We keep hearing the same thing from glazing contractors and the hire firms that serve them. Panes are now too heavy for a gang to carry, and a crane can't get inside the building. I want a battery-powered vacuum glazing robot that one person walks behind. It should have eight cups and a 24 V supply, with the main motors at 3.2 kW together. It must carry 800 kg close in and 400 kg at full reach, meaning 1.3 m ahead of the front wheels, or upright with the pane's middle 3.5 m up. It also has to lift panes of up to 400 kg that lie flat on a 150 mm pallet. The operator needs to tip a pane from face down to face up, turn it a quarter to either side, spin it to any angle in its own plane and nudge it 100 mm sideways.

With the gripping frame off it must pass a doorway 900 mm wide and 2.0 m high, and it must weigh under 2,000 kg all in. Loaded, it drives on floors up to 3%; empty, it climbs 10% ramps. Sites are wet and dusty. A day is about 15 minutes of lifting movements and 20 minutes of driving on one charge, then a night on a 230 V socket.

Nobody may lose a pane. A power cut must leave everything holding. Work to EN 13155, and if one vacuum supply fails, what is left should still hold twice the pane's weight. We expect to sell 200 a year, and I need the build cost at or below 20,000 dollars. How it is made, and by whom, is up to you.

## Design

**What the pane does to the machine**

The pane hangs ahead of the wheels, so forward tipping sets the mass. Height and sideways turning set the stability. The doorway forbids a wide base, and 2,000 kg limits the counterweight. A cost of 20,000 dollars at 200 a year points to cut and welded steel with bought drives, not castings with patterns.

**A boom from the rear, not a fork mast**

A forklift mast folded under 2.0 m needs several stages to lift a pane's middle to 3.5 m, and it still cannot reach over a sill. I put a telescopic boom on a mast behind the tub, with its pivot 1,510 mm up. It moves from 18° down to 60° up and extends 770 mm. Level and extended, the cups stand 1,656 mm ahead of the front axle. Dipped, its highest point is about 1.78 m.

Ballast of about 580 kg hangs on both sides of the mast's foot, behind the tub. The machine's centre of gravity then lies about 1.0 m behind the front axle (estimate): 1,753 kg x 1.012 m = 1,774 kg m, against 800 x 0.89 = 712 for the pane. Without ballast about 790 would remain, which is hardly a margin. The ballast is flame-cut plate, which needs no pattern.

**Three wheels for the doorway, four feet for height**

A four-wheel base of doorway width would stand more firmly, but it needs a second steered wheel with a linkage, and it still gives far less footing than legs that spread on site. I use twin front tyres, 810 mm over all, and one steered hub-drive wheel at the rear. With 800 kg raised fully, turned sideways and shifted, only a few centimetres of the wheel triangle are left, and tyre give uses them up. High work is therefore done on plug-in outriggers, with feet about 2 m apart. Switches in the sockets and feet tell the load limiter which range is free.

Each outrigger hangs on a solid 70 mm square spigot that reaches 240 mm into a socket tube. If the feet alone carried the machine, the estimated 9.4 kN m over 57 cm³ would give about 165 N/mm², half the 325 at which S355 this thick yields. The weld at its root has still to be worked out.

The short leg is strained the most. With the machine on its feet alone and the head swung, 9.9 kN x 575 mm over the 19.6 cm³ of a bare 60 x 60 x 6 tube would be 290 N/mm², and the worst raised pose would just pass yield. The gussets above and below therefore run on along both legs as straps, 44 mm wide and 8 mm thick, as far as 450 mm. Over 37 cm³ the 290 falls to 154, and the worst pose to about 190. Where the straps end, the tube alone takes 139, or about 170 at worst. Until the legs have been load-tested, the feet may steady the machine but not jack it up. With its straps each outrigger weighs about 38 kg, so two people must carry it and plug it in. For a lone operator it must come apart into lighter pieces; whether a second person is at hand is a question for the buyer.

**Lift and telescope**

The lift cylinder has an 80 mm bore. At 180 bar it pushes 90 kN. At 18° down its lever is 358 mm, which gives 32 kN m. The pane takes 7.85 kN x 2.6 m = 20 kN m, and boom and head about 6 more.

The inner boom is a 120 x 120 x 8 S355 tube. About 13 kN m at the mouth over 116 cm³ is 112 N/mm². It slides on eight acetal pads, each shimmed to 0.5 mm of play, so stock tube and a welded box need no machined slideways. The telescope cylinder pulls 33 kN, where the pane swung aside asks an estimated 22. The extended boom presses the lower mouth pad with about 34 kN, so that pad's cover is 16 mm thick and the others are 8.

**Tipping through 180°**

A cylinder acting straight on a crank has dead points 180° apart, so it would have no torque at the ends. I put a rocker and two curved links between an 80 mm cylinder and the head. The rated load takes an estimated 83% of the linkage's torque at worst; this is to be tested. Every pivot of this linkage runs in greased bronze bushes.

**Turning the pane**

- *Swing:* the worst case is the head pointing down with the pane swung right out. The pane asks 7.85 kN x 0.356 m = 2.8 kN m, about 3.15 with the head's own parts. A 34 N m gear motor through a 155:1 cycloidal reducer at 75% gives 3.95 kN m.
- *Rotation:* a pane gripped 100 mm off centre asks 785 N m. A bought worm slewing drive gives 1,000, holds itself and costs less than a second precision reducer. A rotary union lets it turn without end.
- *Side shift:* the body slides 60 mm each way on a chromed 60 mm axle. With the rated load, greased bushes take about 4 kN and the scrubbing rear tyre about 3. The cylinder gives 10.

**Holding glass**

The eight cups are 300 mm across and seal at about 288 mm. Two circuits, each with its own pump and tank, feed four cups each, centred on the pane. At -70 kPa one circuit pulls 4 x 0.065 m² x 70 kPa = 18.2 kN. That is 2.3 times an 800 kg pane lying flat, but at a friction of 0.5 only 1.16 times an upright one. Both circuits together hold twice that.

Check valves and tanks keep the vacuum after a power cut. Load-holding valves lock the cylinders, and the swing and drive brakes close. A hand valve on the lift cylinder lowers the boom.

**Making it at 200 a year**

Plates are laser-cut, the thickest flame-cut, and tubes sawn. Bores that must line up are finished after welding. Pins are turned from tempered 42CrMo4, and their caps from C45. Covers and boxes are folded or rolled sheet. Cylinders, drives, cups, power pack and the electronics, except one relay board, are bought.

**Hoses and cables**

Two sleeves climb the mast and enter ducts on the boom. An energy chain takes the tilt hoses and head cables across the telescope stroke, and two coiled lines take the vacuum. The cables to the drive wheel and the tiller have slack loops.

**Assembly and service**

The welded chassis first gets its power pack, vacuum gear and batteries, then axle, steering and ballast. Cover and boxes follow, then boom, head and cup frame. Outriggers plug in last. The mouth pads are shimmed from outside, the tail pads with the inner boom drawn out, and fifteen grease nipples serve the pivots, axle and slewing drive.

**Check against the brief**

- 800 kg close in, 400 kg extended: met by calculation on the feet (the least slope that tips it is 10°), and on the wheels with the head within 15° of straight (4°, against 1.7° for a 3% floor). Swung further on the wheels, the limiter allows half. Load test to follow.
- Reach: met, 1.45 m ahead of the front tyres.
- Height: met, pane's middle at 3.9 m, on the feet.
- Flat panes: the cups come down to 26 mm above the floor with the boom out. Met only for panes up to about 1.3 m deep toward the machine; deeper ones meet the front tyres. How deep are the buyer's? Each 100 mm more telescope stroke gains about 190 mm but costs stability, and with mouth and tail pads 338 mm apart instead of 438, the lower mouth pad's 34 kN becomes 44.
- Turning and tipping: met, with 90° of swing each way, endless rotation and 180° of tilt. A pane faces fully up only with the boom at least 29° up, which needs the feet.
- Sideways nudge: 120 mm, met on the wheels, where the boom stays under 20°. **Missed** for high openings, because the shift is locked while the feet bear. A self-locking 100 mm slide must go between swing hub and slewing drive, which loads swing, tilt and lift more.
- Doorway: met, 810 mm wide and about 1.78 m high with the boom dipped and the outriggers unplugged.
- Mass: met, about 1,753 kg with outriggers and transmitter (estimate).
- Eight cups, 24 V, 3.2 kW: met.
- 3% loaded: about 190 N m at the wheel, just above the continuous 180 but below the 400 peak. Open for long runs: the hub drive must give 190 continuously, or its heating over the day's 20 minutes must be shown to be harmless; to be tested.
- 10% ramp empty: about 310 N m, within the peak, but for how long the motor bears that must be worked out; to be tested.
- One charge: 26 Ah for the pump and 21 for driving, of 120 Ah, before swing, rotation, controls and vacuum, which must still be added up. To be tested. A full recharge at 18 A takes at least 7 hours.
- Wet, dusty sites: sealed boxes on the mast and sealed bearings; to be tested. **Missed** in the tub, where the 230 V charger sits: the cover's slot for the lift cylinder still lets rain in, and needs a bellows.
- Holding after a power cut: provided for; to be tested.
- Twice the weight on one vacuum circuit: met flat at -70 kPa, where the pumps cut in (2.3 times; just under 2 at the alarm limit of -60), **missed upright** at 800 kg. Upright panes over 400 kg need a safety strap. Each cup must seal at 410 mm: 4 x 0.132 m² x 60 kPa x 0.5 = 15.8 kN, twice the pane's 7.85, if wet glass gives that 0.5, which is to be tested. The frame gets wider and heavier.
- EN 13155 as a whole: **missed** until the larger cups mend the upright case; the rest to be tested.
- Build cost: not costed.

One more weak spot remains. Only the rear wheel brakes, so a wet slope facing down needs care. Both front wheels must get spring-applied brakes, sized for a wet 10% ramp. At full side shift only 22 mm stay free between a hub and the wiper on its axle bush, so room for the brakes has to be found too.

The model that follows has neither the safety strap, the larger cups, the slide, the bellows nor the front brakes yet. Next:

1. Test the cups' friction on wet glass, redraw cups and frame, add the slide, then recheck swing, tilt, lift and stability.
2. Load-test the outrigger legs.
3. Size the front brakes and find room for them.
4. Get the depth of the buyer's flat panes.

Release waits for all four, and for the sums, changes, answers, tests and costing still open above.

design.py (build123d, millimetres) builds the pieces and their assembly, and ends with product, the parts list, where each made piece names the folder of its shop programs. Its other words: bodies: what moves as one, the first standing still; joins: how the copies of a body hold; joints: a tree, each at 0 in the pose drawn; stops: copies that meet at the end of a range; loops: pins that close a linkage; couples: gears, screws, belts and cables; rolls: how it runs on the floor; cables: drawn only; order: each copy with the way it comes from, and how far; show: about six seconds of the product at work; along: threaded on before the wire is fixed; beside: lies by the product; carries: the load of its use; yearly: how many are made in a year; spec: the ratings, loads, sizes and flows of such a product; drives: what moves each axis; tools: tool points with their payload. Part 1 of 7:

FILE: design.py
"""Walk-behind vacuum glazing robot: 800 kg, eight cups, 24 V."""

from functools import cache, partial
from math import acos, atan2, copysign, cos, degrees, dist, pi, radians, sin, sqrt, tan
from typing import NamedTuple

from build123d import *

# The front axle lies at x = 0 and the tiller toward +x; left is -y.

# ---- Fits
RUN = 0.08  # a pin's play in its bush
PRESS = {30: 0.07, 40: 0.08, 60: 0.09}  # a bronze bush's interference, by its bore
CLOSING = {30: 0.06, 40: 0.06, 60: 0.07}  # its bore is turned this much over, and closes in as it is pressed
GREASE_HOLE, GREASE_GROOVE = 3, (4, 0.8)  # in a bush; wide and deep
PILOT = 0.04  # a spigot's play in its bore
WHEEL_GRIP, STEER_GRIP = 0.01, 0.02  # bearings in their M7 and N7 seats
SLIP = 0.4  # play of a part that is welded into a cut hole
END_PLAY = 0.5  # a side, between thrust faces
LEAD = 1  # lead-in chamfer
COARSE = {4: 0.7, 5: 0.8, 6: 1, 8: 1.25, 10: 1.5, 12: 1.75, 16: 2, 20: 2.5, 24: 3}
CLEAR = {3: 3.4, 4: 4.5, 5: 5.5, 6: 6.6, 8: 9, 10: 11, 12: 13.5, 16: 17.5, 20: 22}
PROXIMITY, PROXIMITY_TAIL = (12, 1, 45), 6  # an inductive switch's thread, pitch and length, and its cable's outlet

# ---- Tub
HALF = 310
SIDE_T = 6
INSIDE = HALF - SIDE_T
FLOOR_Z, FLOOR_T = 150, 8
FLOOR_TOP = FLOOR_Z + FLOOR_T
TUB_FRONT, TUB_TAIL, SILL_Z = 355, 1480, 192
RAKE, RAKE_FOOT = 14, 1382  # rear wall and mast lean back together
WALL_T = 8
FRONT_WALL_X, FRONT_WALL_TOP, FRONT_WALL_EDGE = 363, 538, 486
REAR_WALL_TOP, REAR_WALL_EDGE = 618, 556  # along its slope
BULKHEAD_X, BULKHEAD_TOP = 1092, 690
ARCH_X, ARCH_TOP, ARCH_R = 1200, 719, 1650
ARCH = (ARCH_X, ARCH_TOP - ARCH_R)
GROMMET_D, GROMMET_BORE = 64, 54
REAR_PORT = (215, 515)  # across, and up the wall
INLET_AT, EARTH_AT = (135, 450), (90, 500)
DRAIN_D, DRAIN_X = 16, (388, 1070, 1340, 1440)  # one in each bay
SPINE_PORT, FRONT_PORT = (0, 290), (215, 330)
BULKHEAD_WINDOW, BULKHEAD_WINDOW_Z, TRIM_T = (456, 68, 28), 640, 2  # wide, high, corners

# ---- Covers
COVER_T, COVER_FRONT, COVER_REAR = 2, 345, 1504
SKIRT_DROP, SKIRT_RISE = 26, 4  # from the tub's edge
BEVEL = (14, 58, 56)  # back, inward and up from the skirt to the top
COVER_SLOT_X, COVER_SLOT_W = 1205, 124
COVER_SCREW_X, COVER_SCREW_DROP = (390, 820, 1150, 1480), 12
SEAM = 0.1
LID_SLOPE, LID_FRONT_Z, LID_SKIRT, LID_DEEP = 25, 335, 28, 150
LID_SCREWS = ((60, 16), (380, 16))  # along the lid, and below it

# ---- Nose and front axle
NOSE_HALF, KEEL_T, NOSE_FRONT, NOSE_LOW = 120, 12, -70, 132
KEEL_IN = NOSE_HALF - KEEL_T
KEEL_TOP, KEEL_LAP = 400, 340
TYRE_D, TYRE_W, RIM_D, TREAD_BLOCKS = 410, 100, 204, 30
AXLE_Z = TYRE_D / 2
TRACK, TWIN_GAP, DISC_T = 810, 5, 5
TWIN_Y = TRACK / 2 - TYRE_W - TWIN_GAP / 2  # where the two rims meet
AXLE_D, AXLE_BUSH_D, AXLE_HOUSING_D, AXLE_HOUSING_L, AXLE_HOUSING_Y = 60, 70, 90, 60, 165
AXLE_PLAY, AXLE_NIPPLE_Y = 0.18, 138  # 0.15 is left after chroming; the loaded axle slopes 0.11 along a bush
WIPER, AXLE_FLANGE = (70, 7, 10), (84, 12)  # seat, its depth, and over the lip; the bush's flange
WHEEL_BEARING = (40, 80, 18)  # 6208
HUB_D, HUB_L, HUB_Y, HUB_FLANGE_D, HUB_FLANGE_T = 100, 120, 262, 166, 15
WHEEL_PCD, WHEEL_BOLTS = 130, 5
AXLE_CAP_T = 8
SHIFT = 60  # each way
SHIFT_AT, SHIFT_ARM_T, SHIFT_ARM_R = (245, 250), 25, 44
SHIFT_HUB_D, SHIFT_HUB_L, SHIFT_PIN = 84, 80, (12, 80)
SHIFT_FLANGE, SHIFT_BOLTS = 84, 60

# ---- Outriggers
TUBE = 60
TUBE_WALL, TUBE_R = 6, 9  # the legs' wall and corners
SOCKET, SOCKET_WALL, SOCKET_R, SOCKET_X = 80, 4, 8, 445
SPIGOT, SPIGOT_L, SPIGOT_R = 70, 250, 5  # solid square bar
SPIGOT_WELD = 8  # the bevel round its root
SPIGOT_BOLT_Y = 95  # the bolt draws the spigot's tip to the socket's floor, and leaves its root free to bear on the roof
LEG_Z = FLOOR_TOP + SOCKET_WALL + SPIGOT / 2
LEG_PLATE_X, LEG_PLATE_T, GUSSET_T, LEG_STRAP = (365, 572), 10, 8, 450  # the gussets run on along the legs as far as this
LEG_PLATE_H, LEG_PAD_W, LEG_PAD_T = SPIGOT + 2 * SPIGOT_WELD + 4, 30, 10  # two pads keep the plate off the tub, which leaves room for the spigot's weld
LEG_PLATE_Y = HALF + LEG_PAD_T
LEG_ROOT = (440, -LEG_PLATE_Y - LEG_PLATE_T)
SHORT_LEG, SHORT_LEG_ANGLE = 760, 28  # swept back
LONG_LEG, LONG_LEG_ANGLE, LONG_LEG_ROOT = 880, 43, 62  # swept forward, from the short leg's side
FOOT_IN, FOOT_HOLE = 35, 21
FOOT_NUT, FOOT_NUT_R, FOOT_NUT_BACK = (50, 46, 44), 5, 30  # long, wide, high; its inner end from the thread
FOOT_FLOAT = TUBE - 2 * TUBE_WALL - FOOT_NUT[2]  # the nut rises so far in its leg before the foot bears
FOOT_SWITCH, FOOT_SWITCH_GAP, FOOT_SWITCH_SCREWS, FOOT_SWITCH_TAP = (40, 26, 12), 1, 16, 10  # high, wide, thick; on the nut, looking up at the leg's roof
LEG_LINK_D, LEG_GLAND_AT, GLAND = 20, 70, (12, 1.5, 8, 22)  # a smoothed hole leads from the short leg into the long one; the gland's thread, pitch, length inside and outside
SOCKET_SWITCH_Y = 80  # over the spigot's tip, beyond the bolt's hole
FEET_SOCKET_Y, FEET_SOCKET, FEET_PLUG_L = 270, (16, 1.5, 12, 14), 36  # in the front wall: thread, pitch, length inside and outside
FOOT_D, FOOT_H, FOOT_TOP, KNOB_H, FOOT_PITCH = 80, 24, 285, 24, 2.5

# ---- Mast, spine and ballast
MAST_HALF, MAST_T, WEB_T = 65, 12, 8
MAST_IN = MAST_HALF - MAST_T
PIVOT = (1785, 1510)
MAST_TOP_R, MAST_SHOULDER, MAST_HEEL_X = 60, (1866, 1515), 1690
FRONT_WEB_Z, REAR_WEB_L, TILLER_PORT = (700, 1440), 960, 70
TAIL_X, DECK_Z, BELLY_Z, SPINE_T = 2030, 555, 345, 10
BALLAST_T, BALLAST_FACE_T, BALLAST_CHAMFER, BALLAST_GAP = 200, 45, 16, 2
SLAB_GAP = 12  # from the rear wall, to clear the mast's 8 fillet weld
LASHING_D, LASHING_HOLE, LASHING_DROP = 50, 28, 38
BALLAST_LOW, BALLAST_TOE_X, BALLAST_KNEE_X = SILL_Z + 3, 1580, 1712
BALLAST_RODS, BALLAST_SINK_D, BALLAST_SINK = ((1668, 455), (1972, 455)), 48, 27
SPANNER_PINS, SPANNER_HOLE = 35, 6
SLAB_SLING, FACE_SLING = (16, 30, 1702), (12, 24, 1694)  # thread, depth and place for a DIN 580 eye bolt, over the centre of gravity
LIFT_FOOT, LIFT_LUG_Z = (1250, 260), (330, 430)

# ---- Steering and tiller
STEER_X, STEER = 1912, 90
DRIVE_D, DRIVE_W, DRIVE_RIM_D, DRIVE_FLATS, DRIVE_STUD = 300, 125, 196, 20, 36
FORK_IN, FORK_T, FORK_W, FORK_TOP_Z, FORK_TOP_T = 78, 12, 64, 311, 15
TORQUE_ARM_R, TORQUE_ARM_T, TORQUE_ARM_TAP = 85, 10, 14
FORK_CLIP, FORK_TONGUE_W = (-125, -9), 40
STEER_BEARING = (50, 80, 20)  # 32010
STEER_HOUSING_D, STEER_HOUSING_Z = 95, (335, 560)
STEER_SPACER = (60, 4.5, STEER_HOUSING_Z[1] - STEER_HOUSING_Z[0] - 2 * STEER_BEARING[2])  # tube, wall and length
STOP_PIN_D, STOP_PIN_L, STOP_PIN_R = 16, 32, 60
STEM_TOP_D, STEM_RING_T, STEM_COLLAR_D, STEM_FOOT_D, STEM_FILLET = 35, 4, 60, 56, 1
BLOCK, BLOCK_H = 60, 84
BLOCK_Z = STEER_HOUSING_Z[1] + STEM_RING_T
STEM_KEY = (10, 8, 50)  # DIN 6885
TILLER_HINGE_Z, TILLER_LUG_T, TILLER_DROP = 712, 8, 45
HEEL_BAR_D, HEEL_BAR_R, HEEL_CAP_T = 16, 55, 3
TILLER_SWITCH_R, TILLER_SWITCH_EAR, TILLER_CAM_L, TILLER_CAM_T, BRAKE_ZONE = 45, 14, 24, 3, 7.5  # the brake is on for so many degrees at each end of the tiller's way
TILLER_D, TILLER_WALL, TILLER_BEND_R, TILLER_BOSS_D = 50, 3, 100, 24
TILLER_HEEL, TILLER_CRANK, TILLER_SHAFT = 75, 156, 435
CRANK_ANGLE, SHAFT_ANGLE = 35, 69
HEAD_SOCKET, HEAD_SCREWS = 50, (15, 35)
TAB_T, GAS_FOOT, GAS_TAB = 12, (50, -55), (40, 52)  # from the hinge; along and off the shaft
GAS_Y, GAS_SPARE = TAB_T / 2 + 6, 3  # stroke to spare at each end

# ---- Boom: u runs back from the pivot, w up
BOOM_ANGLE, LIFT_RANGE = 5, (-13, 65)
BOOM_HALF, BOOM_T = 80, 10
BOOM_IN = BOOM_HALF - BOOM_T
MOUTH_U, BOOM_LOW, BOOM_HIGH, BOOM_BOTTOM_END = -1390, 65, 245, -20
TAIL_TOP, TAIL_LOW, CHEEK_R, BOOM_CAP_T = (122, BOOM_HIGH), (141, 83), 105, 6
LIFT_EYE, LIFT_EYE_R, LIFT_EYE_W = (-405, -15), 46, 90
HOIST_EYE, HOIST_EYE_R = (-398, 368), 34
INNER, INNER_WALL, INNER_R, INNER_U = 120, 8, 16, (-1620, -30)
PAD_GAP, PAD_PLAY, SHIM_T = 10, 0.5, 1  # each pad is shimmed to its play with 0 to 2, which takes up the tube's and the welded box's tolerances
INNER_W = BOOM_LOW + BOOM_T + PAD_GAP + INNER / 2
BOOM_ROOF = INNER_W + INNER / 2 + PAD_GAP
PAD, PAD_R, PAD_U = (100, 80), 8, -1298
PAD_COVER, PAD_COVER_T, BOTTOM_COVER_T, PAD_SCREWS = (160, 120), 8, 16, (132, 96)  # the top one leaves 10 a side for the boom's 7 fillet welds
TAIL_PAD_U, TAIL_PAD_SCREWS, TAIL_PAD_SINK = -90, 56, 21.92
STROKE, TELE_W, TELE_FOOT_U, TELE_EYE_U = 770, 274, -335, -1548
DUCT_U, DUCT_W, DUCT_H, DUCT_DEEP, DUCT_T = (-1180, -252), 141, 84, 38, 2
DUCT_POST_D, DUCT_POST_U, DUCT_POST_W = 14, (-1120, -716, -312), 118
DUCT_NOTCH_U, DUCT_NOTCH = -440, (80, 30)
SADDLE_AT, SADDLE, SADDLE_RISE, SADDLE_SCREWS = (-236, 149), (20, 68, 42), 18, 52  # holds the sleeve where it enters the duct
DUCT_CLIP, NOSE_CLIP, CLIP_RISE, CLIP_TAB, CLIP_T = (-1198, 154), (-1425, 250), 22, 30, 3
SENSOR_U, SENSOR_SCREWS, WIRE_HOOK_U, WIRE_HOOK_D = 50, 60, -35, 4  # the boom's length and angle sensor

# ---- Energy chain on the boom's right
CHAIN_H, CHAIN_W, CHAIN_R, CHAIN_Y = 28, 63, 75, 156
CHAIN_END_L, CHAIN_END_T, CHAIN_SCREWS = 70, 3, ((-56, -15), (-56, 15))
TROUGH_T, TROUGH_H, TROUGH_W, TROUGH_U = 3, 25, 68, (-1070, -520)
CHAIN_ARM_W, CHAIN_ARM_U, CHAIN_POST_L = 76, (-1500, -600), 60
CHAIN_FIXED_U, CHAIN_EDGE_Y = CHAIN_ARM_U[1] - STROKE / 2, CHAIN_Y + CHAIN_ARM_W / 2

# ---- Nose of the inner boom, and the tilt linkage
NOSE_T, NOSE_REAR_U, NOSE_BOTTOM = 12, MOUTH_U - 8, 34
NOSE_OUT = INNER / 2 + NOSE_T
TILT_PIN, ROCKER_PIN, TRUNNION, KNEE = (-1955, 78), (-1748, 98), (-1510, 410), (-1773, 401)
TILT_EYE_R, NOSE_BROW = 46, (-1700, 305)
TRUNNION_D, TRUNNION_R, TRUNNION_BOSS_D, TRUNNION_SCREWS, TRUNNION_IN, TRUNNION_FLANGE_T = 50, 44, 80, 64, 13, 5
DOUBLER_U, DOUBLER_T, TIE_BOLT = (-1520, NOSE_REAR_U - 4), 8, (-1483, 66)
TILT_RANGE = (-120, 60)
TILT_EYE_W, LINK_T, ROCKER_T, LINK_PLAY = 35, 20, 15, 0.5
LINK_IN = TILT_EYE_W / 2 + LINK_PLAY
ROCKER_IN = LINK_IN + LINK_T + LINK_PLAY
ROCKER_OUT = ROCKER_IN + ROCKER_T
LINK_W, LINK_BOW, LINK_EYE_R = 60, 40, 33
BUSH_D, BUSH_FLANGE_T = {30: 36, 40: 48, 60: AXLE_BUSH_D}, 3
BOSS_D = {30: 50, 40: 66}
NIPPLE_WAY = {"mast": 20, "rocker": 270, "bracket": 270, "axle": 270, "link": (145, 35), "lift foot": 110, "lift eye": 90, "tilt eye": 270, "slewing": 45}  # in each piece's own plane
SPACER = {10: (16, 2.5), 12: (22, 4), 30: (40, 4), 40: (50, 4)}  # tube and wall for a pin or bolt
PIN_HEAD = {16: (24, 5), 30: (38, 4), 40: (50, 6)}  # across, high
PIN_CAP = {16: (5, 6), 30: (4, 6), 40: (8, 10)}  # thickness, screw
PIN_FLOAT = 0.8  # a pin is this much longer than its welded fork is wide, for the scatter of the two plates
PIN_FLAT, KEEPER, KEEPER_PLAY = 1, (12, 30, 5), 0.3  # a head's flat stands this far off the shank, against a welded keeper

# ---- Head: x runs back from the tilt pin
HEAD_ANGLE = 4
CRANK_PIN = (-67, 127)
BRACKET_FRONT, BRACKET_LOW = -228, -70
TILT_SENSOR, TILT_SENSOR_AT, TILT_SENSOR_SCREWS = (36, 56, 22), 84, 40  # up the bracket's web
SWING_X, SWING = -360, 90
HUB_T, SWING_HUB_Z, SWING_HUB_R, NECK_W = 40, -34, 124, 90
STOP_EAR, STOP_EAR_W = 150, 26
REDUCER_D, REDUCER_H, REDUCER_FLANGE_D, REDUCER_FLANGE_T = 202, 104, 238, 22  # cycloidal reducer of size 160
REDUCER_PCD, REDUCER_SCREWS, REDUCER_RATIO = 222, 12, 155  # with the carrier standing
CARRIER_D, CARRIER_T, CARRIER_PCD, CARRIER_TAP, DOWEL = 180, 36, 150, 26, (12, 36)
PILOT_D, PILOT_DEEP, SUN_HUB_D, SHAFT_HOLE, SWING_SHAFT_D, SWING_KEY_W = 80, 6, 44, 52, 24, 8
CLEVIS_R, CLEVIS_T, UPPER_CLEVIS_T, CLEVIS_REAR, CLEVIS_LOW, CLEVIS_PLAY = 105, 20, 15, -130, -40, 2
CLEVIS_HIGH = CLEVIS_LOW + REDUCER_H + CLEVIS_PLAY
CLEVIS_LUG_L, CLEVIS_LUG_Y, CLEVIS_SLOT_PLAY = 40, 70, 1  # each plate reaches back along the outside of the bracket's sides
GEAR_PCD, GEAR_FLANGE_D, GEAR_FLANGE_T, SWING_CAP_T = 108, 128, 10, 8
DRIVE_PLATE_X, DRIVE_PLATE_D, DRIVE_PLATE_T, SLEW_SPIGOT_H = -128, 232, 16, 4
HOSE_HOLE_R, HOSE_HOLE_WAYS, HOSE_HOLE_D = 60, (50, 130), 16
UNION_D, UNION_SCREWS, UNION_FLANGE_T, UNION_STRAP, UNION_STRAP_T = 70, 104, 8, 80, 3
SLEW_H, SLEW_D, SLEW_RING_D, SLEW_RING_T, SLEW_BORE, SLEW_PCD, SLEW_BOLTS = 68, 260, 300, 20, 146, 200, 6
SLEW_NIPPLE_Z = 28

# ---- Frame and cups
FRAME_PLATE, FRAME_PLATE_T, FRAME_HOLE_D = (384, 384), 10, 130
FRAME_CLAMPS = 240  # four holes hold the plate down while its seat is milled
FRAME_SEAT_D, FRAME_SEAT_DEEP = SLEW_RING_D + 0.2, 2  # the slewing ring sits in it
BAR_WALL, BAR_R, BAR_L, BAR_PITCH, RAIL_GAP, STRUT_Y = 3, 6, 950, 360, 340, 420
BAR_X = -FRAME_PLATE_T - TUBE / 2
BAR_Y = [(k - 1.5) * BAR_PITCH for k in range(4)]
SLEEVE_W, SLEEVE_R = 70, 8
SLEEVE_L, SLEEVE_WALL, SLEEVE_HOLE, CUP_BOLT_HOLE, VENT_D = 76, 4.5, 10.5, 12.5, 4
STRUT_HOLES, STRUT_HOLE_D, STRUT_HOLE_PITCH = 5, 14, 45
RAIL_BOLT_Y = STRUT_Y + TUBE / 2  # where extension arms for large panes are bolted on
CUP_D, CUP_ROWS, CUP_SETTINGS = 300, 800, (0, 100)  # each cup has a second hole further in
CUP_PLATE_D, CUP_PLATE_T, CUP_DEEP, CUP_SCREWS, CUP_PORT = 170, 18, 58, 48, (-38, -58)
HOLDER_T, HOLDER_L, HOLDER_EAR_R = 4, 130, 22
BUFFER_D, BUFFER_H, BUFFER_SQUEEZE, BUFFER_GAP = 25, 16, 1.6, 100
HOLDER_HALF = TUBE / 2 + END_PLAY + HOLDER_T
HOLDER_REACH = HOLDER_T + BUFFER_H - BUFFER_SQUEEZE + TUBE / 2  # cup plate to cross bolt
MANIFOLD_Z, MANIFOLD, MANIFOLD_SCREWS, MANIFOLD_PITCH = 118, (130, 24, 24), 110, 22

# ---- Boxes on the mast
BOX_AT, BOX, BOX_T = (1641, 917), (262, 304, 149), 3  # long between its ends, high, deep
BOX_RIM_T, BOX_OPENING = 2, (240, 244, 8)
SEAL_W, SEAL_T, SEAL_GAP = 10, 6, 4  # foam tape, squeezed by a third when the cover sits on its four spacers
BOX_COVER_T, BOX_COVER_LIP, BOX_COVER_PLAY = 2.5, 16, 1.5
BOX_BOLTS = ((1600, 810), (1700, 810), (1660, 1025), (1740, 1025))
BOX_SCREWS, CLINCH_HOLE, CLAMP_CLINCH_HOLE, SPACER_HOLE = (220, 262), 6.4, 8.75, 7.1
WASHER = {5: (10, 1), 8: (16, 1.6)}  # nylon, under the screws that rain reaches
LIMITER_RISE = 8  # its two screws stand above the middle of the valve box's cover
BOX_PORT_X, BOX_PORT_DEEP, BOX_PORT_D = (-70, 40, 80), 80, 32  # the control box has the first two
LEVER_X, LEVER_DEEP, VALVE_SCREW_X = (-60, 0, 60), 85, (-93, 93)
PANEL_HOLE = 22.5
STOP_AT, KEY_AT, LAMP_AT = (-85, 105), (-20, 105), (-50, 48)  # along, and out from the mast
GAUGE_AT, GAUGE_HOLE, METER_AT = ((-5, 75), (75, 75)), 52, (75, -10)
SELECTOR_AT = ((-80, 70), (-80, 25), (75, -90), (-20, 25))  # suction, recovery, release, sounder
RECEIVER_AT, RECEIVER_SCREWS = (-45, -45), 130
CLAMP_SCREWS, CLAMP_RISE, CLAMP_AT = 60, 26, (-37, 62)  # below the box's middle, and out from the mast
PLUG_X, PLUG_PITCH, PLUG_ROWS = 82, 14.6, 9  # on the relay board
BOARD, BOARD_T, BOARD_HOLES, STANDOFF, STANDOFF_HOLE = (180, 160), 1.6, (170, 150), 12, 4.2
FUSE_POST, PLUG_POST = (-2, 50), (68, -19)  # under the fuses, and beside each row of plugs
TRANSMITTER, TRANSMITTER_AT = (110, 220, 80), (2600, 0)

# ---- Inside the tub
BATTERY, BATTERY_X, BATTERY_Y, CLAMP_BAR = (410, 175, 215), 822, 212, (470, 30, 6)
BATTERY_RODS, TERMINAL, POLE_H = 440, (170, 55), 15
PACKING_T, PACKING_H, PACKING_GAP = 6, 20, 4.5  # foam round the battery's foot takes up its tolerance, between the tray's ends, the keel and the tub's side
TRAY, TRAY_T, TRAY_H = (BATTERY[0] + 2 * PACKING_GAP, 160), 2, 30  # inside its ends, and across
BATTERY_Z = FLOOR_TOP + TRAY_T
PACK_X, PACK_BOLTS = 800, 82
PUMP_X, PUMP_SCREWS = 535, (70, 140)
TANK_AT, TANK_D, TANK_WALL, TANK_H, TANK_FOOT, TANK_FOOT_T, TANK_LID_T = (1215, 158), 127, 3, 330, 150, 8, 12
TANK_SCREWS, TANK_PORT = 124, 21
SIDE_UNIT_AT, SIDE_SCREW_GAP = (1266, 481), 76
CONTROLLER_AT, CONTROLLER_SCREWS = (0, 505), (170, 120)
CONTACTOR_AT, FUSE_AT, PANEL_SCREWS = (-160, 520), (-255, 520), 90

# ---- Diameters of hoses and cables
SLEEVE, LOOM, HOSE, HEAVY, THIN_HOSE, HEAD_LEAD, TUBING, FLEX, SIGNAL, WIRE = 32, 18, 12, 12, 10, 9, 8, 7, 5, 4

# ---- Cylinders: bore, outside, rod, where the barrel starts and ends, gland, piston
LIFT_RAM = (80, 100, 45, 40, 1045, 60, 50)
TELE_RAM = (63, 73, 40, 18, 1100, 50, 45)
TILT_RAM = (80, 92, 32, -403, 68, 25, 40)
SHIFT_RAM = (40, 52, 25, -200, 0, 28, 35)
GAS_RAM = (15, 18, 8, 20, 135, 12, 8)
TILT_PRESSURE, PRESSURE, SHIFT_PRESSURE = 20, 18, 13  # N/mm2: the main relief valve, that of lift and telescope, and the side shift's on its rod side (8 on the other)


def rake_x(z):
    """The back of the rear wall, which is the front of the mast."""
    return RAKE_FOOT + (z - FLOOR_Z) * tan(radians(RAKE))


def arch_z(x):
    """The tub's upper edge."""
    return ARCH[1] + sqrt(ARCH_R**2 - (x - ARCH_X) ** 2)


def step(start, length, angle):
    return start[0] + length * cos(radians(angle)), start[1] + length * sin(radians(angle))


def turned(point, angle, to=(0, 0)):
    """A point turned about the origin, then moved to a place."""
    c, s = cos(radians(angle)), sin(radians(angle))
    return to[0] + point[0] * c - point[1] * s, to[1] + point[0] * s + point[1] * c


def bearing_of(a, b):
    return degrees(atan2(b[1] - a[1], b[0] - a[0]))


def grid(width, height, at=(0, 0)):
    return [(at[0] + i * width / 2, at[1] + j * height / 2) for i in (-1, 1) for j in (-1, 1)]


def ring(pcd, count, start=0, at=(0, 0)):
    return [step(at, pcd / 2, start + k * 360 / count) for k in range(count)]


def lift_length(lift):
    return dist(LIFT_FOOT, turned(LIFT_EYE, BOOM_ANGLE - lift, PIVOT))


def crank_pin(tilt):
    return turned(CRANK_PIN, HEAD_ANGLE - BOOM_ANGLE - tilt, TILT_PIN)


ROCKER_L, LINK_L = dist(ROCKER_PIN, KNEE), dist(KNEE, crank_pin(0))


def tilt_length(tilt):
    span = dist(ROCKER_PIN, crank_pin(tilt))
    opening = degrees(acos((ROCKER_L**2 + span**2 - LINK_L**2) / (2 * ROCKER_L * span)))
    return dist(TRUNNION, step(ROCKER_PIN, ROCKER_L, bearing_of(ROCKER_PIN, crank_pin(tilt)) - opening))


TILLER_KNEE = step((0, 0), TILLER_CRANK, CRANK_ANGLE)
TILLER_END = step(TILLER_KNEE, TILLER_SHAFT, SHAFT_ANGLE)
HEEL, HEEL_BAR = (step((0, 0), -back, CRANK_ANGLE) for back in (TILLER_HEEL, HEEL_BAR_R))
TILLER_SWITCH = step((0, 0), TILLER_SWITCH_R, CRANK_ANGLE - TILLER_DROP / 2)
GAS_EYE = turned((GAS_TAB[0], -GAS_TAB[1]), SHAFT_ANGLE, TILLER_KNEE)


def gas_length(drop):
    return dist(GAS_FOOT, turned(GAS_EYE, -drop))


LID_L = (FRONT_WALL_X - NOSE_FRONT) / cos(radians(LID_SLOPE)) - 6
LID_START = (NOSE_FRONT, LID_FRONT_Z)
LONG_LEG_START = turned((LONG_LEG_ROOT, -TUBE / 2), SHORT_LEG_ANGLE - 90, LEG_ROOT)
LONG_LEG_MITRE = 90 - LONG_LEG_ANGLE - SHORT_LEG_ANGLE
LEG_WAYS = (-90 - LONG_LEG_ANGLE, SHORT_LEG_ANGLE - 90)
FEET = (step(LONG_LEG_START, LONG_LEG - FOOT_IN, LEG_WAYS[0]), step(LEG_ROOT, SHORT_LEG - FOOT_IN, LEG_WAYS[1]))
REAR_PORTS = ((-REAR_PORT[0], REAR_PORT[1]), REAR_PORT, SPINE_PORT)
SIDE_SCREWS = [(SIDE_UNIT_AT[0] + s * SIDE_SCREW_GAP / 2, SIDE_UNIT_AT[1]) for s in (-1, 1)]
COVER_SCREWS = [(x, arch_z(x) - COVER_SCREW_DROP) for x in COVER_SCREW_X]
LID_HOLES = [turned((along, -below), LID_SLOPE, LID_START) for along, below in LID_SCREWS]
PUMP_HOLES = [p for s in (-1, 1) for p in grid(*PUMP_SCREWS, (PUMP_X, s * BATTERY_Y))]
TANK_HOLES = [p for s in (-1, 1) for p in grid(TANK_SCREWS, TANK_SCREWS, (TANK_AT[0], s * TANK_AT[1]))]
ROD_HOLES = [p for p in grid(BATTERY_RODS, 2 * BATTERY_Y, (BATTERY_X, 0))]
BOARD_POSTS = [*grid(*BOARD_HOLES), FUSE_POST, (-PLUG_POST[0], PLUG_POST[1]), PLUG_POST]
PANEL_HOLES = [(y, z + s * PANEL_SCREWS / 2) for y, z in (CONTACTOR_AT, FUSE_AT) for s in (-1, 1)]


# ---- Sketch and feature helpers
class Around(NamedTuple):
    """An outline wraps round this circle."""

    x: float
    y: float
    r: float


def outline(*nodes):
    """A face through corners taken anticlockwise: (x, y) sharp, (x, y, r) rounded, or Around a circle."""
    runs = []
    for a, b in zip(nodes, nodes[1:] + nodes[:1]):
        ra, rb = (n.r if isinstance(n, Around) else 0 for n in (a, b))
        out = bearing_of(a, b) - degrees(acos((ra - rb) / dist(a[:2], b[:2])))
        runs.append([Vector(step(a, ra, out)), Vector(step(b, rb, out))])
    ways = [(end - start).normalized() for start, end in runs]
    edges = []
    for k, node in enumerate(nodes):
        if len(node) == 3:
            if not isinstance(node, Around):
                back = node[2] * tan(radians(ways[k - 1].get_angle(ways[k])) / 2)
                runs[k - 1][1] -= ways[k - 1] * back
                runs[k][0] += ways[k] * back
            edges.append(Edge.make_tangent_arc(runs[k - 1][1], ways[k - 1], runs[k][0]))
    return Face(Wire(edges + [Edge.make_line(*run) for run in runs]))


def channel(width, height, t):
    """A U of sheet standing on y = 0, bent at an inside radius of one thickness."""
    w = width / 2
    half = [(w, 0, 2 * t), (w, height), (w - t, height), (w - t, t, t)]
    return outline(*half, *[(-p[0], *p[1:]) for p in reversed(half)])


def holes(d, *places):
    with Locations(*places):
        Circle(d / 2, mode=Mode.SUBTRACT)


def window(width, height, r, *places):
    with Locations(*places):
        RectangleRounded(width, height, r, mode=Mode.SUBTRACT)


def box_section(size, wall, r):
    RectangleRounded(size, size, r)
    RectangleRounded(size - 2 * wall, size - 2 * wall, r - wall, mode=Mode.SUBTRACT)


def turn(*corners, mode=Mode.ADD):
    """Revolves a half section of (radius, z) corners about z."""
    revolve(Plane.XZ * outline(*corners), Axis.Z, mode=mode)


def rod(d, start, end, mode=Mode.ADD):
    """A round bar from point to point."""
    way = Vector(end) - Vector(start)
    add(Solid.make_cylinder(d / 2, way.length, Plane(start, z_dir=way)), mode=mode)


def bore(d, start, end):
    rod(d, start, end, Mode.SUBTRACT)


def block(xs, ys, zs, r=0, mode=Mode.ADD):
    """A block between three pairs of limits, its edges rounded by r."""
    solid = Solid.make_box(xs[1] - xs[0], ys[1] - ys[0], zs[1] - zs[0], Plane((xs[0], ys[0], zs[0])))
    add(solid.fillet(r, solid.edges()) if r else solid, mode=mode)


def about(size, middle=0):
    return middle - size / 2, middle + size / 2


def blind_thread(d, z, depth, way):
    """A tapped hole on the axis, from the face at z, with the drill's point."""
    core, drilled = round(d - COARSE[d], 1) / 2, depth + 3 * COARSE[d]
    corners = [(0, 0), (d / 2 + 0.5, 0), (d / 2, 0.5), (d / 2, depth), (core, depth), (core, drilled), (0, drilled + core * tan(radians(20)))]
    turn(*[(r, z + way * down) for r, down in corners][::way], mode=Mode.SUBTRACT)


def sling_thread(size, t):
    """In the upper edge of a ballast plate."""
    d, depth, x = size
    bore(d, (x, DECK_Z, t / 2), (x, DECK_Z - depth, t / 2))
    bore(round(d - COARSE[d], 1), (x, DECK_Z, t / 2), (x, DECK_Z - depth - 3 * COARSE[d], t / 2))


def radial_hole(d, r, toward, z=0, at=(0, 0)):
    """From the middle of a boss or eye out through its wall."""
    bore(d, (*at, z), (*step(at, r + 1, toward), z))


def grease_way(d, z, toward):
    """A groove round a bush's bore, and the hole that feeds it."""
    width, deep = GREASE_GROOVE
    bore(d + 2 * deep, *[(0, 0, end) for end in about(width, z)])
    radial_hole(GREASE_HOLE, BUSH_D[d] / 2, toward, z)


def keyseat(shaft_d, key, z):
    """A DIN 6885 seat on the +x side of a shaft."""
    width, height, length = key
    extrude(Plane((shaft_d / 2 - key_depth(key), 0, z), (0, 0, 1), (1, 0, 0)) * slot(length, width), height, mode=Mode.SUBTRACT)


def key_depth(key):
    return key[1] - 3


def keyway_to(shaft_d):
    return shaft_d / 2 + 3.3


def slot(length, width):
    return outline(Around((width - length) / 2, 0, width / 2), Around((length - width) / 2, 0, width / 2))


def strip(length, width, t):
    """A plain plate from x = 0, centred across."""
    with BuildPart() as part:
        with BuildSketch():
            Rectangle(length, width, align=(Align.MIN, Align.CENTER))
        extrude(amount=t)
    return part.part


def sleeve(outer, inner, length, lead=LEAD):
    """A turned tube with all four edges chamfered."""
    a, b = inner / 2, outer / 2
    with BuildPart() as part:
        turn((a + lead, 0), (b - lead, 0), (b, lead), (b, length - lead), (b - lead, length), (a + lead, length), (a, length - lead), (a, lead))
    return part.part


def round_bar(d, length):
    with BuildPart() as part:
        with BuildSketch():
            Circle(d / 2)
        extrude(amount=length)
    return part.part


def sawn_tube(outer, wall, length):
    with BuildPart() as part:
        with BuildSketch():
            Circle(outer / 2)
            holes(outer - 2 * wall, (0, 0))
        extrude(amount=length)
    return part.part


# ---- Chassis
def make_floor():
    tongue = KEEL_IN - SLIP / 2
    with BuildPart() as part:
        with BuildSketch():
            add(outline((NOSE_FRONT, -tongue), (TUB_FRONT, -tongue), (TUB_FRONT, -INSIDE), (TUB_TAIL, -INSIDE), (TUB_TAIL, INSIDE), (TUB_FRONT, INSIDE), (TUB_FRONT, tongue), (NOSE_FRONT, tongue)))
            holes(CLEAR[16], (SOCKET_X, -SPIGOT_BOLT_Y), (SOCKET_X, SPIGOT_BOLT_Y))
            holes(CLEAR[10], (PACK_X, -PACK_BOLTS / 2), (PACK_X, PACK_BOLTS / 2))
            holes(6, *PUMP_HOLES)
            holes(8, *TANK_HOLES, *ROD_HOLES)
            holes(DRAIN_D, *[(x, y) for x in DRAIN_X for y in (-BATTERY_Y, 0, BATTERY_Y)])
            holes(24, (0, 0))  # drain, and the way to drive out the shift arm's pin
        extrude(amount=FLOOR_T)
    return part.part


def make_tub_side():
    with BuildPart() as part:
        with BuildSketch():
            add(outline((TUB_FRONT, FLOOR_Z), (TUB_TAIL, FLOOR_Z), (TUB_TAIL, SILL_Z), (rake_x(SILL_Z), SILL_Z), (rake_x(ARCH_TOP + 10), ARCH_TOP + 10), (TUB_FRONT, ARCH_TOP + 10)))
            with Locations(ARCH):
                Circle(ARCH_R, mode=Mode.INTERSECT)
            window(SOCKET + SLIP, SOCKET + SLIP, SOCKET_R, (SOCKET_X, FLOOR_TOP + SOCKET / 2))
            holes(6, *COVER_SCREWS)
            holes(CLEAR[6], *SIDE_SCREWS)
        extrude(amount=SIDE_T)
    return part.part


def keel(with_cylinder):
    """A cheek of the nose that runs on through the tub, lapped with the front wall."""
    lid_z = lambda x: LID_FRONT_Z + (x - NOSE_FRONT) * tan(radians(LID_SLOPE)) - 6
    lap, socket = about(WALL_T + SLIP, FRONT_WALL_X + WALL_T / 2), about(SOCKET + SLIP, SOCKET_X)
    roof = FLOOR_TOP + SOCKET + SLIP / 2
    with BuildPart() as part:
        with BuildSketch():
            add(outline((NOSE_FRONT, NOSE_LOW, 16), (TUB_FRONT - SLIP, NOSE_LOW), (TUB_FRONT - SLIP, FLOOR_TOP), (socket[0], FLOOR_TOP), (socket[0], roof, SOCKET_R), (socket[1], roof, SOCKET_R), (socket[1], FLOOR_TOP),
                        (BULKHEAD_X, FLOOR_TOP), (BULKHEAD_X, KEEL_TOP), (lap[1], KEEL_TOP), (lap[1], KEEL_LAP), (lap[0], KEEL_LAP), (lap[0], lid_z(lap[0])), (NOSE_FRONT, lid_z(NOSE_FRONT))))
            holes(AXLE_HOUSING_D + SLIP, (0, AXLE_Z))
            holes(6, *LID_HOLES)
            if with_cylinder:
                holes(32, SHIFT_AT)
                holes(10, *grid(SHIFT_BOLTS, SHIFT_BOLTS, SHIFT_AT))
        extrude(amount=KEEL_T)
    return part.part


def make_left_keel():
    return keel(with_cylinder=False)


def make_right_keel():
    return keel(with_cylinder=True)


def make_nose_front():
    return strip(LID_FRONT_Z - 6 - FLOOR_TOP, 2 * KEEL_IN, WALL_T)


def make_front_wall():
    a, b = about(KEEL_T + SLIP, NOSE_HALF - KEEL_T / 2)
    half = [(a, FLOOR_TOP), (a, KEEL_LAP), (b, KEEL_LAP), (b, FLOOR_TOP), (INSIDE, FLOOR_TOP), (INSIDE, FRONT_WALL_EDGE), (HALF - BEVEL[1], FRONT_WALL_TOP)]
    with BuildPart() as part:
        with BuildSketch():
            add(outline(*half, *[(-y, z) for y, z in reversed(half)]))
            holes(GROMMET_D, FRONT_PORT)
            holes(FEET_SOCKET[0], (-FEET_SOCKET_Y, LEG_Z), (FEET_SOCKET_Y, LEG_Z))
        extrude(amount=WALL_T)
    return part.part


def make_bulkhead():
    with BuildPart() as part:
        with BuildSketch():
            add(outline((-INSIDE, FLOOR_TOP), (INSIDE, FLOOR_TOP), (INSIDE, BULKHEAD_TOP), (-INSIDE, BULKHEAD_TOP)))
            window(*BULKHEAD_WINDOW, (0, BULKHEAD_WINDOW_Z))
            holes(6, *grid(*CONTROLLER_SCREWS, CONTROLLER_AT), *PANEL_HOLES)
        extrude(amount=WALL_T)
    return part.part


def make_rear_wall():
    half = [(INSIDE, 0), (INSIDE, REAR_WALL_EDGE + 6), (HALF - BEVEL[1], REAR_WALL_TOP, 20)]
    with BuildPart() as part:
        with BuildSketch():
            add(outline(*half, *[(-p[0], *p[1:]) for p in reversed(half)]))
            holes(GROMMET_D, *REAR_PORTS)
            holes(PANEL_HOLE, INLET_AT)
            holes(6, EARTH_AT)
        extrude(amount=WALL_T)
    return part.part


def make_sill():
    return strip(SILL_Z - FLOOR_TOP, 2 * INSIDE, SIDE_T)


def make_cylinder_lug():
    wall = lambda z: (rake_x(z) - WALL_T / cos(radians(RAKE)), z)
    with BuildPart() as part:
        with BuildSketch():
            add(outline((BULKHEAD_X + WALL_T, FLOOR_TOP), wall(FLOOR_TOP), wall(LIFT_LUG_Z[1]), (BULKHEAD_X + WALL_T, LIFT_LUG_Z[0])))
            holes(40, LIFT_FOOT)
        extrude(amount=MAST_T)
    return part.part


def make_socket_tube():
    with BuildPart() as part:
        with BuildSketch():
            box_section(SOCKET, SOCKET_WALL, SOCKET_R)
        extrude(amount=HALF, both=True)
        for z in (-SPIGOT_BOLT_Y, SPIGOT_BOLT_Y):
            bore(CLEAR[16], (0, 0, z), (0, -SOCKET, z))
        for z in (-SOCKET_SWITCH_Y, SOCKET_SWITCH_Y):
            bore(PROXIMITY[0], (0, 0, z), (0, SOCKET, z))
    return part.part


def make_mast_plate():
    """The mast's side, in one with the spine that carries ballast and steering."""
    sill = TUB_TAIL - SIDE_T
    neck = PIVOT[1] - MAST_TOP_R
    with BuildPart() as part:
        with BuildSketch():
            add(outline((rake_x(FLOOR_TOP), FLOOR_TOP), (sill, FLOOR_TOP), (sill, SILL_Z), (BALLAST_TOE_X - 30, SILL_Z), (MAST_HEEL_X, BELLY_Z), (TAIL_X, BELLY_Z), (TAIL_X, DECK_Z), (MAST_HEEL_X, DECK_Z),
                        MAST_SHOULDER, Around(*PIVOT, MAST_TOP_R), (rake_x(neck), neck)))
            holes(BOSS_D[40] + SLIP, PIVOT)
            holes(20, *BALLAST_RODS)
            holes(8, *BOX_BOLTS)
        extrude(amount=MAST_T)
    return part.part


def make_mast_front_web():
    return strip((FRONT_WEB_Z[1] - FRONT_WEB_Z[0]) / cos(radians(RAKE)), 2 * MAST_IN, WEB_T)


def make_mast_rear_web():
    with BuildPart() as part:
        with BuildSketch():
            Rectangle(REAR_WEB_L, 2 * MAST_IN, align=(Align.MIN, Align.CENTER))
            holes(20, (TILLER_PORT, 0))
        extrude(amount=WEB_T)
    return part.part


def make_spine_plate():
    with BuildPart() as part:
        with BuildSketch():
            add(outline((MAST_HEEL_X - STEER_X, -MAST_IN), (TAIL_X - SPINE_T - STEER_X, -MAST_IN), (TAIL_X - SPINE_T - STEER_X, MAST_IN), (MAST_HEEL_X - STEER_X, MAST_IN)))
            holes(STEER_HOUSING_D + SLIP, (0, 0))
        extrude(amount=SPINE_T)
    return part.part


def make_spine_end():
    return strip(DECK_Z - BELLY_Z, 2 * MAST_IN, SPINE_T)


def make_lashing_eye():
    r = LASHING_D / 2
    with BuildPart() as part:
        with BuildSketch():
            add(outline(Around(0, -LASHING_DROP, r), (r, 0), (-r, 0)))
            holes(LASHING_HOLE, (0, -LASHING_DROP))
        extrude(amount=SPINE_T)
    return part.part


def boss_length(gap):
    """A boss that fills a fork with the flanges of its two bushes."""
    return gap - 2 * (BUSH_FLANGE_T + END_PLAY)


def greased_boss(d, gap, toward):
    """The nipple's hole opens between the two bushes."""
    middle = boss_length(gap) / 2
    with BuildPart() as part:
        add(sleeve(BOSS_D[d], BUSH_D[d], 2 * middle))
        radial_hole(6, BOSS_D[d] / 2, toward, middle)
    return part.part


def make_mast_boss():
    return greased_boss(40, 2 * BOOM_IN, NIPPLE_WAY["mast"])


def make_axle_housing():
    with BuildPart() as part:
        add(sleeve(AXLE_HOUSING_D, AXLE_BUSH_D, AXLE_HOUSING_L))
        radial_hole(6, AXLE_HOUSING_D / 2, NIPPLE_WAY["axle"], AXLE_NIPPLE_Y - AXLE_HOUSING_Y + AXLE_HOUSING_L)
    return part.part

def bearing_housing(d, length, bearing, grip):
    """A tube with two seats, whose shoulders touch only the outer rings."""
    r, seat, waist, width = d / 2, (bearing[1] - grip) / 2, bearing[1] / 2 - 4, bearing[2]
    end = [(waist, width), (seat, width), (seat, LEAD), (seat + LEAD, 0), (r - LEAD, 0), (r, LEAD)]
    with BuildPart() as part:
        turn(*end, *[(x, length - z) for x, z in reversed(end)])
    return part.part


def make_steering_housing():
    return bearing_housing(STEER_HOUSING_D, STEER_HOUSING_Z[1] - STEER_HOUSING_Z[0], STEER_BEARING, STEER_GRIP)


def make_steering_stop():
    with BuildPart() as part:
        with BuildSketch():
            Circle(MAST_HALF - 1)
            holes(STEER_HOUSING_D + SLIP, (0, 0))
            with Locations((STOP_PIN_D / 2, 0)):
                Rectangle(MAST_HALF, 2 * MAST_HALF, align=(Align.MIN, Align.CENTER), mode=Mode.INTERSECT)
        extrude(amount=BELLY_Z - STEER_HOUSING_Z[0])
    return part.part


# ---- Covers
def cover_arc(lift=0):
    """The skirt's upper edge."""
    xs = (COVER_FRONT, ARCH_X, COVER_REAR)
    return [(x, arch_z(x) + SKIRT_RISE + lift) for x in xs]


def make_cover_skirt():
    with BuildPart() as part:
        with BuildSketch():
            with BuildLine():
                top, bottom = ThreePointArc(*cover_arc()), ThreePointArc(*cover_arc(-SKIRT_DROP - SKIRT_RISE))
                Line(top @ 0, bottom @ 0)
                Line(top @ 1, bottom @ 1)
            make_face()
            holes(CLEAR[6], *COVER_SCREWS)
        extrude(amount=COVER_T)
    return part.part


def bevel_face(side):
    """The inside of the strip between skirt and top."""
    way = Vector(BEVEL[0], -side * BEVEL[1], BEVEL[2])
    gap = way.normalized() * SEAM
    edge = Edge.make_three_point_arc(*[Vector(x, side * HALF, z) + gap for x, z in cover_arc()])
    return Face.extrude(edge, way - gap * 2)


def make_left_cover_bevel():
    with BuildPart() as part:
        thicken(bevel_face(-1), COVER_T, normal_override=(0, -1, 1))
    return part.part


def make_right_cover_bevel():
    with BuildPart() as part:
        add(make_left_cover_bevel().mirror(Plane.XZ))
    return part.part


def make_cover_top():
    """Rolled about its origin, with a slot for the lift cylinder."""
    first, last = (bearing_of(ARCH, (x, arch_z(x))) for x in (COVER_REAR, COVER_FRONT))
    with BuildPart() as part:
        with BuildSketch(Plane.XZ):
            with BuildLine():
                inner, outer = (CenterArc((0, 0), r, first, last - first) for r in (ARCH_R, ARCH_R + COVER_T))
                Line(inner @ 0, outer @ 0)
                Line(inner @ 1, outer @ 1)
            make_face()
        extrude(amount=HALF - BEVEL[1], both=True)
        with BuildSketch(Plane.XY.offset(ARCH_R - 100)):
            with Locations((COVER_SLOT_X - ARCH_X - BEVEL[0], 0)):
                RectangleRounded(500, COVER_SLOT_W, 30, align=(Align.MIN, Align.CENTER))
        extrude(amount=200, mode=Mode.SUBTRACT)
    return part.part


def make_nose_lid():
    """Lies on its back: x up the slope, the flanges toward +z."""
    with BuildPart() as part:
        extrude(Plane.YZ * channel(2 * (NOSE_HALF + COVER_T), LID_DEEP, COVER_T), LID_L, dir=(1, 0, 0))
        slope = tan(radians(LID_SLOPE))
        deepest = LID_L - (LID_DEEP - LID_SKIRT) * slope - 14
        with BuildSketch(Plane.XZ):
            add(outline((0, 0), (LID_L, 0), (LID_L, 10), (deepest, LID_DEEP - 1, 8), (deepest - (LID_DEEP - LID_SKIRT) / slope, LID_SKIRT), (0, LID_SKIRT, 8)))
            holes(CLEAR[6], *LID_SCREWS)
        extrude(amount=HALF, both=True, mode=Mode.INTERSECT)
    return part.part


# ---- Ballast
def ballast_outline(gap):
    front = lambda z: (rake_x(z) + gap, z)
    return outline((*front(BALLAST_LOW), 10), (BALLAST_TOE_X, BALLAST_LOW, 30), (BALLAST_KNEE_X, BELLY_Z, 160), (TAIL_X, BELLY_Z), (TAIL_X, DECK_Z), (*front(DECK_Z), 10))


def make_ballast_slab():
    with BuildPart() as part:
        with BuildSketch():
            add(ballast_outline(SLAB_GAP))
            holes(CLEAR[20], *BALLAST_RODS)
        extrude(amount=BALLAST_T)
        sling_thread(SLAB_SLING, BALLAST_T)
    return part.part


def make_left_ballast_face():
    with BuildPart() as part:
        extrude(ballast_outline(BALLAST_GAP), BALLAST_FACE_T, dir=(0, 0, 1))
        chamfer(part.faces().sort_by(Axis.Z)[-1].edges().sort_by(Axis.X)[-1], BALLAST_CHAMFER)
        with Locations(*[(x, z, BALLAST_FACE_T) for x, z in BALLAST_RODS]):
            CounterBoreHole(CLEAR[20] / 2, BALLAST_SINK_D / 2, BALLAST_SINK)
        sling_thread(FACE_SLING, BALLAST_FACE_T)
    return part.part


def make_right_ballast_face():
    with BuildPart() as part:
        add(make_left_ballast_face().mirror(Plane.XZ))
    return part.part


def make_ballast_nut():
    """A round nut for a pin spanner, flush with the ballast."""
    with BuildPart() as part:
        add(sleeve(BALLAST_SINK_D - 1, 20, BALLAST_SINK + 1))
        for x in about(SPANNER_PINS):
            bore(SPANNER_HOLE, (x, 0, 0), (x, 0, BALLAST_SINK + 1))
    return part.part


# ---- Outriggers: the right one is the left one turned over
def make_outrigger_plate():
    return strip(LEG_PLATE_X[1] - LEG_PLATE_X[0], LEG_PLATE_H, LEG_PLATE_T)


def make_outrigger_pad():
    return strip(LEG_PAD_W, LEG_PLATE_H, LEG_PAD_T)


def make_outrigger_spigot():
    """Its root, on z = 0, is bevelled for the weld to the plate."""
    bolt_z = LEG_PLATE_Y - SPIGOT_BOLT_Y
    with BuildPart() as part:
        with BuildSketch():
            Rectangle(SPIGOT, SPIGOT)
        extrude(amount=SPIGOT_L)
        chamfer(part.edges().group_by(Axis.Z)[0], SPIGOT_WELD)
        with BuildSketch():
            RectangleRounded(SPIGOT, SPIGOT, SPIGOT_R)
        extrude(amount=SPIGOT_L, mode=Mode.INTERSECT)
        bore(16, (0, -SPIGOT, bolt_z), (0, SPIGOT, bolt_z))
    return part.part


def leg(length, mitre, port_d, port_at):
    with BuildPart() as part:
        with BuildSketch(Plane.YZ.offset(-TUBE)):
            box_section(TUBE, TUBE_WALL, TUBE_R)
        extrude(amount=length + TUBE)
        split(bisect_by=Plane((0, 0, 0), z_dir=(1, -tan(radians(mitre)), 0)))
        bore(FOOT_HOLE, (length - FOOT_IN, 0, -TUBE), (length - FOOT_IN, 0, TUBE))
        bore(port_d, (port_at, 0, 0), (port_at, -TUBE, 0))
    return part.part


def make_short_leg():
    return leg(SHORT_LEG, SHORT_LEG_ANGLE, LEG_LINK_D, LONG_LEG_ROOT)


def make_long_leg():
    return leg(LONG_LEG, LONG_LEG_MITRE, GLAND[0], LEG_GLAND_AT)


def make_outrigger_gusset():
    """Runs on along both legs as a strap, which brings their section from 19.6 to 37 cm3."""
    on_long = lambda along, across: turned((along, across), -90 - LONG_LEG_ANGLE, LONG_LEG_START)
    on_short = lambda along, across: turned((along, across), SHORT_LEG_ANGLE - 90, LEG_ROOT)
    strap = lambda on_leg, root: [(*on_leg(root, -22), 20), on_leg(LEG_STRAP, -22), on_leg(LEG_STRAP, 22), (*on_leg(root, 22), 20)]
    with BuildPart() as part:
        with BuildSketch():
            add(outline((LEG_PLATE_X[1], LEG_ROOT[1]), (LEG_PLATE_X[0] + 20, LEG_ROOT[1]), *strap(on_long, 110), *strap(on_short, 150), (LEG_PLATE_X[1], LEG_ROOT[1] - 25)))
        extrude(amount=GUSSET_T)
    return part.part


def make_foot_nut():
    """Lies loose in the leg's end. Only a foot that bears on the ground lifts it to the roof, and with it the switch on its inner end."""
    length, width, height = FOOT_NUT
    with BuildPart() as part:
        with BuildSketch(Plane.YZ.offset(-FOOT_NUT_BACK)):
            RectangleRounded(width, height, FOOT_NUT_R)
        extrude(amount=length)
        bore(20, (0, 0, -height), (0, 0, height))
        for y in about(FOOT_SWITCH_SCREWS):
            for d, depth in ((4, FOOT_SWITCH_TAP), (4 - COARSE[4], FOOT_SWITCH_TAP + 3 * COARSE[4])):
                bore(d, (-FOOT_NUT_BACK, y, 0), (depth - FOOT_NUT_BACK, y, 0))
    return part.part


# ---- Front axle
def make_front_axle():
    r, seat, end = (AXLE_D - AXLE_PLAY) / 2, WHEEL_BEARING[0] / 2, HUB_Y + HUB_L - 1
    half = [(r, HUB_Y - 6), (seat + 4, HUB_Y), (seat, HUB_Y), (seat, end - LEAD), (seat - LEAD, end), (0, end)]
    with BuildPart() as part:
        turn(*[(x, -z) for x, z in reversed(half)], *half)
        blind_thread(16, end, 36, -1)
        blind_thread(16, -end, 36, 1)
        bore(SHIFT_PIN[0], (0, -AXLE_D, 0), (0, AXLE_D, 0))
    return part.part


def bush(d, length, flange_d):
    """A flanged bronze bush; its flange stands on z = 0."""
    a, b, top = (d + CLOSING[d]) / 2, (BUSH_D[d] + PRESS[d]) / 2, BUSH_FLANGE_T
    with BuildPart() as part:
        turn((a + 0.5, -length), (b - LEAD, -length), (b, LEAD - length), (b, 0), (flange_d / 2, 0), (flange_d / 2, top), (a + LEAD, top), (a, top - LEAD), (a, 0.5 - length))
    return part.part


def make_axle_bush():
    """Its flange holds a wiper."""
    a, b, length = (AXLE_D + CLOSING[AXLE_D]) / 2, (AXLE_BUSH_D + PRESS[AXLE_D]) / 2, AXLE_HOUSING_L - 2
    flange, top, seat, floor = AXLE_FLANGE[0] / 2, AXLE_FLANGE[1], WIPER[0] / 2, AXLE_FLANGE[1] - WIPER[1]
    with BuildPart() as part:
        turn((a + 0.5, -length), (b - LEAD, -length), (b, LEAD - length), (b, 0), (flange, 0), (flange, top), (seat + 0.5, top), (seat, top - 0.5), (seat, floor), (a + LEAD, floor), (a, floor - LEAD), (a, 0.5 - length))
        grease_way(AXLE_D, AXLE_NIPPLE_Y - AXLE_HOUSING_Y, NIPPLE_WAY["axle"])
    return part.part


def make_shift_arm():
    eye = (SHIFT_AT[0], SHIFT_AT[1] - AXLE_Z)
    with BuildPart() as part:
        with BuildSketch():
            add(outline((20, -SHIFT_ARM_R), (2 * SHIFT_ARM_R, -SHIFT_ARM_R, 60), Around(*eye, 22), (2 * SHIFT_ARM_R, SHIFT_ARM_R), (20, SHIFT_ARM_R)))
            holes(SHIFT_HUB_D, (0, 0))
            holes(CLEAR[16], eye)
        extrude(amount=SHIFT_ARM_T)
    return part.part


def make_shift_hub():
    with BuildPart() as part:
        add(sleeve(SHIFT_HUB_D, AXLE_D, SHIFT_HUB_L))
        bore(SHIFT_PIN[0], (0, -AXLE_D, SHIFT_HUB_L / 2), (0, AXLE_D, SHIFT_HUB_L / 2))
    return part.part


def make_wheel_hub():
    return bearing_housing(HUB_D, HUB_L, WHEEL_BEARING, WHEEL_GRIP)


def make_hub_flange():
    with BuildPart() as part:
        with BuildSketch():
            Circle(HUB_FLANGE_D / 2)
            holes(HUB_D + SLIP, (0, 0))
            holes(12, *ring(WHEEL_PCD, WHEEL_BOLTS, 90))
        extrude(amount=HUB_FLANGE_T)
    return part.part


def make_bearing_spacer():
    return sleeve(49, WHEEL_BEARING[0] + 1, HUB_L - 2 * WHEEL_BEARING[2], 0.5)
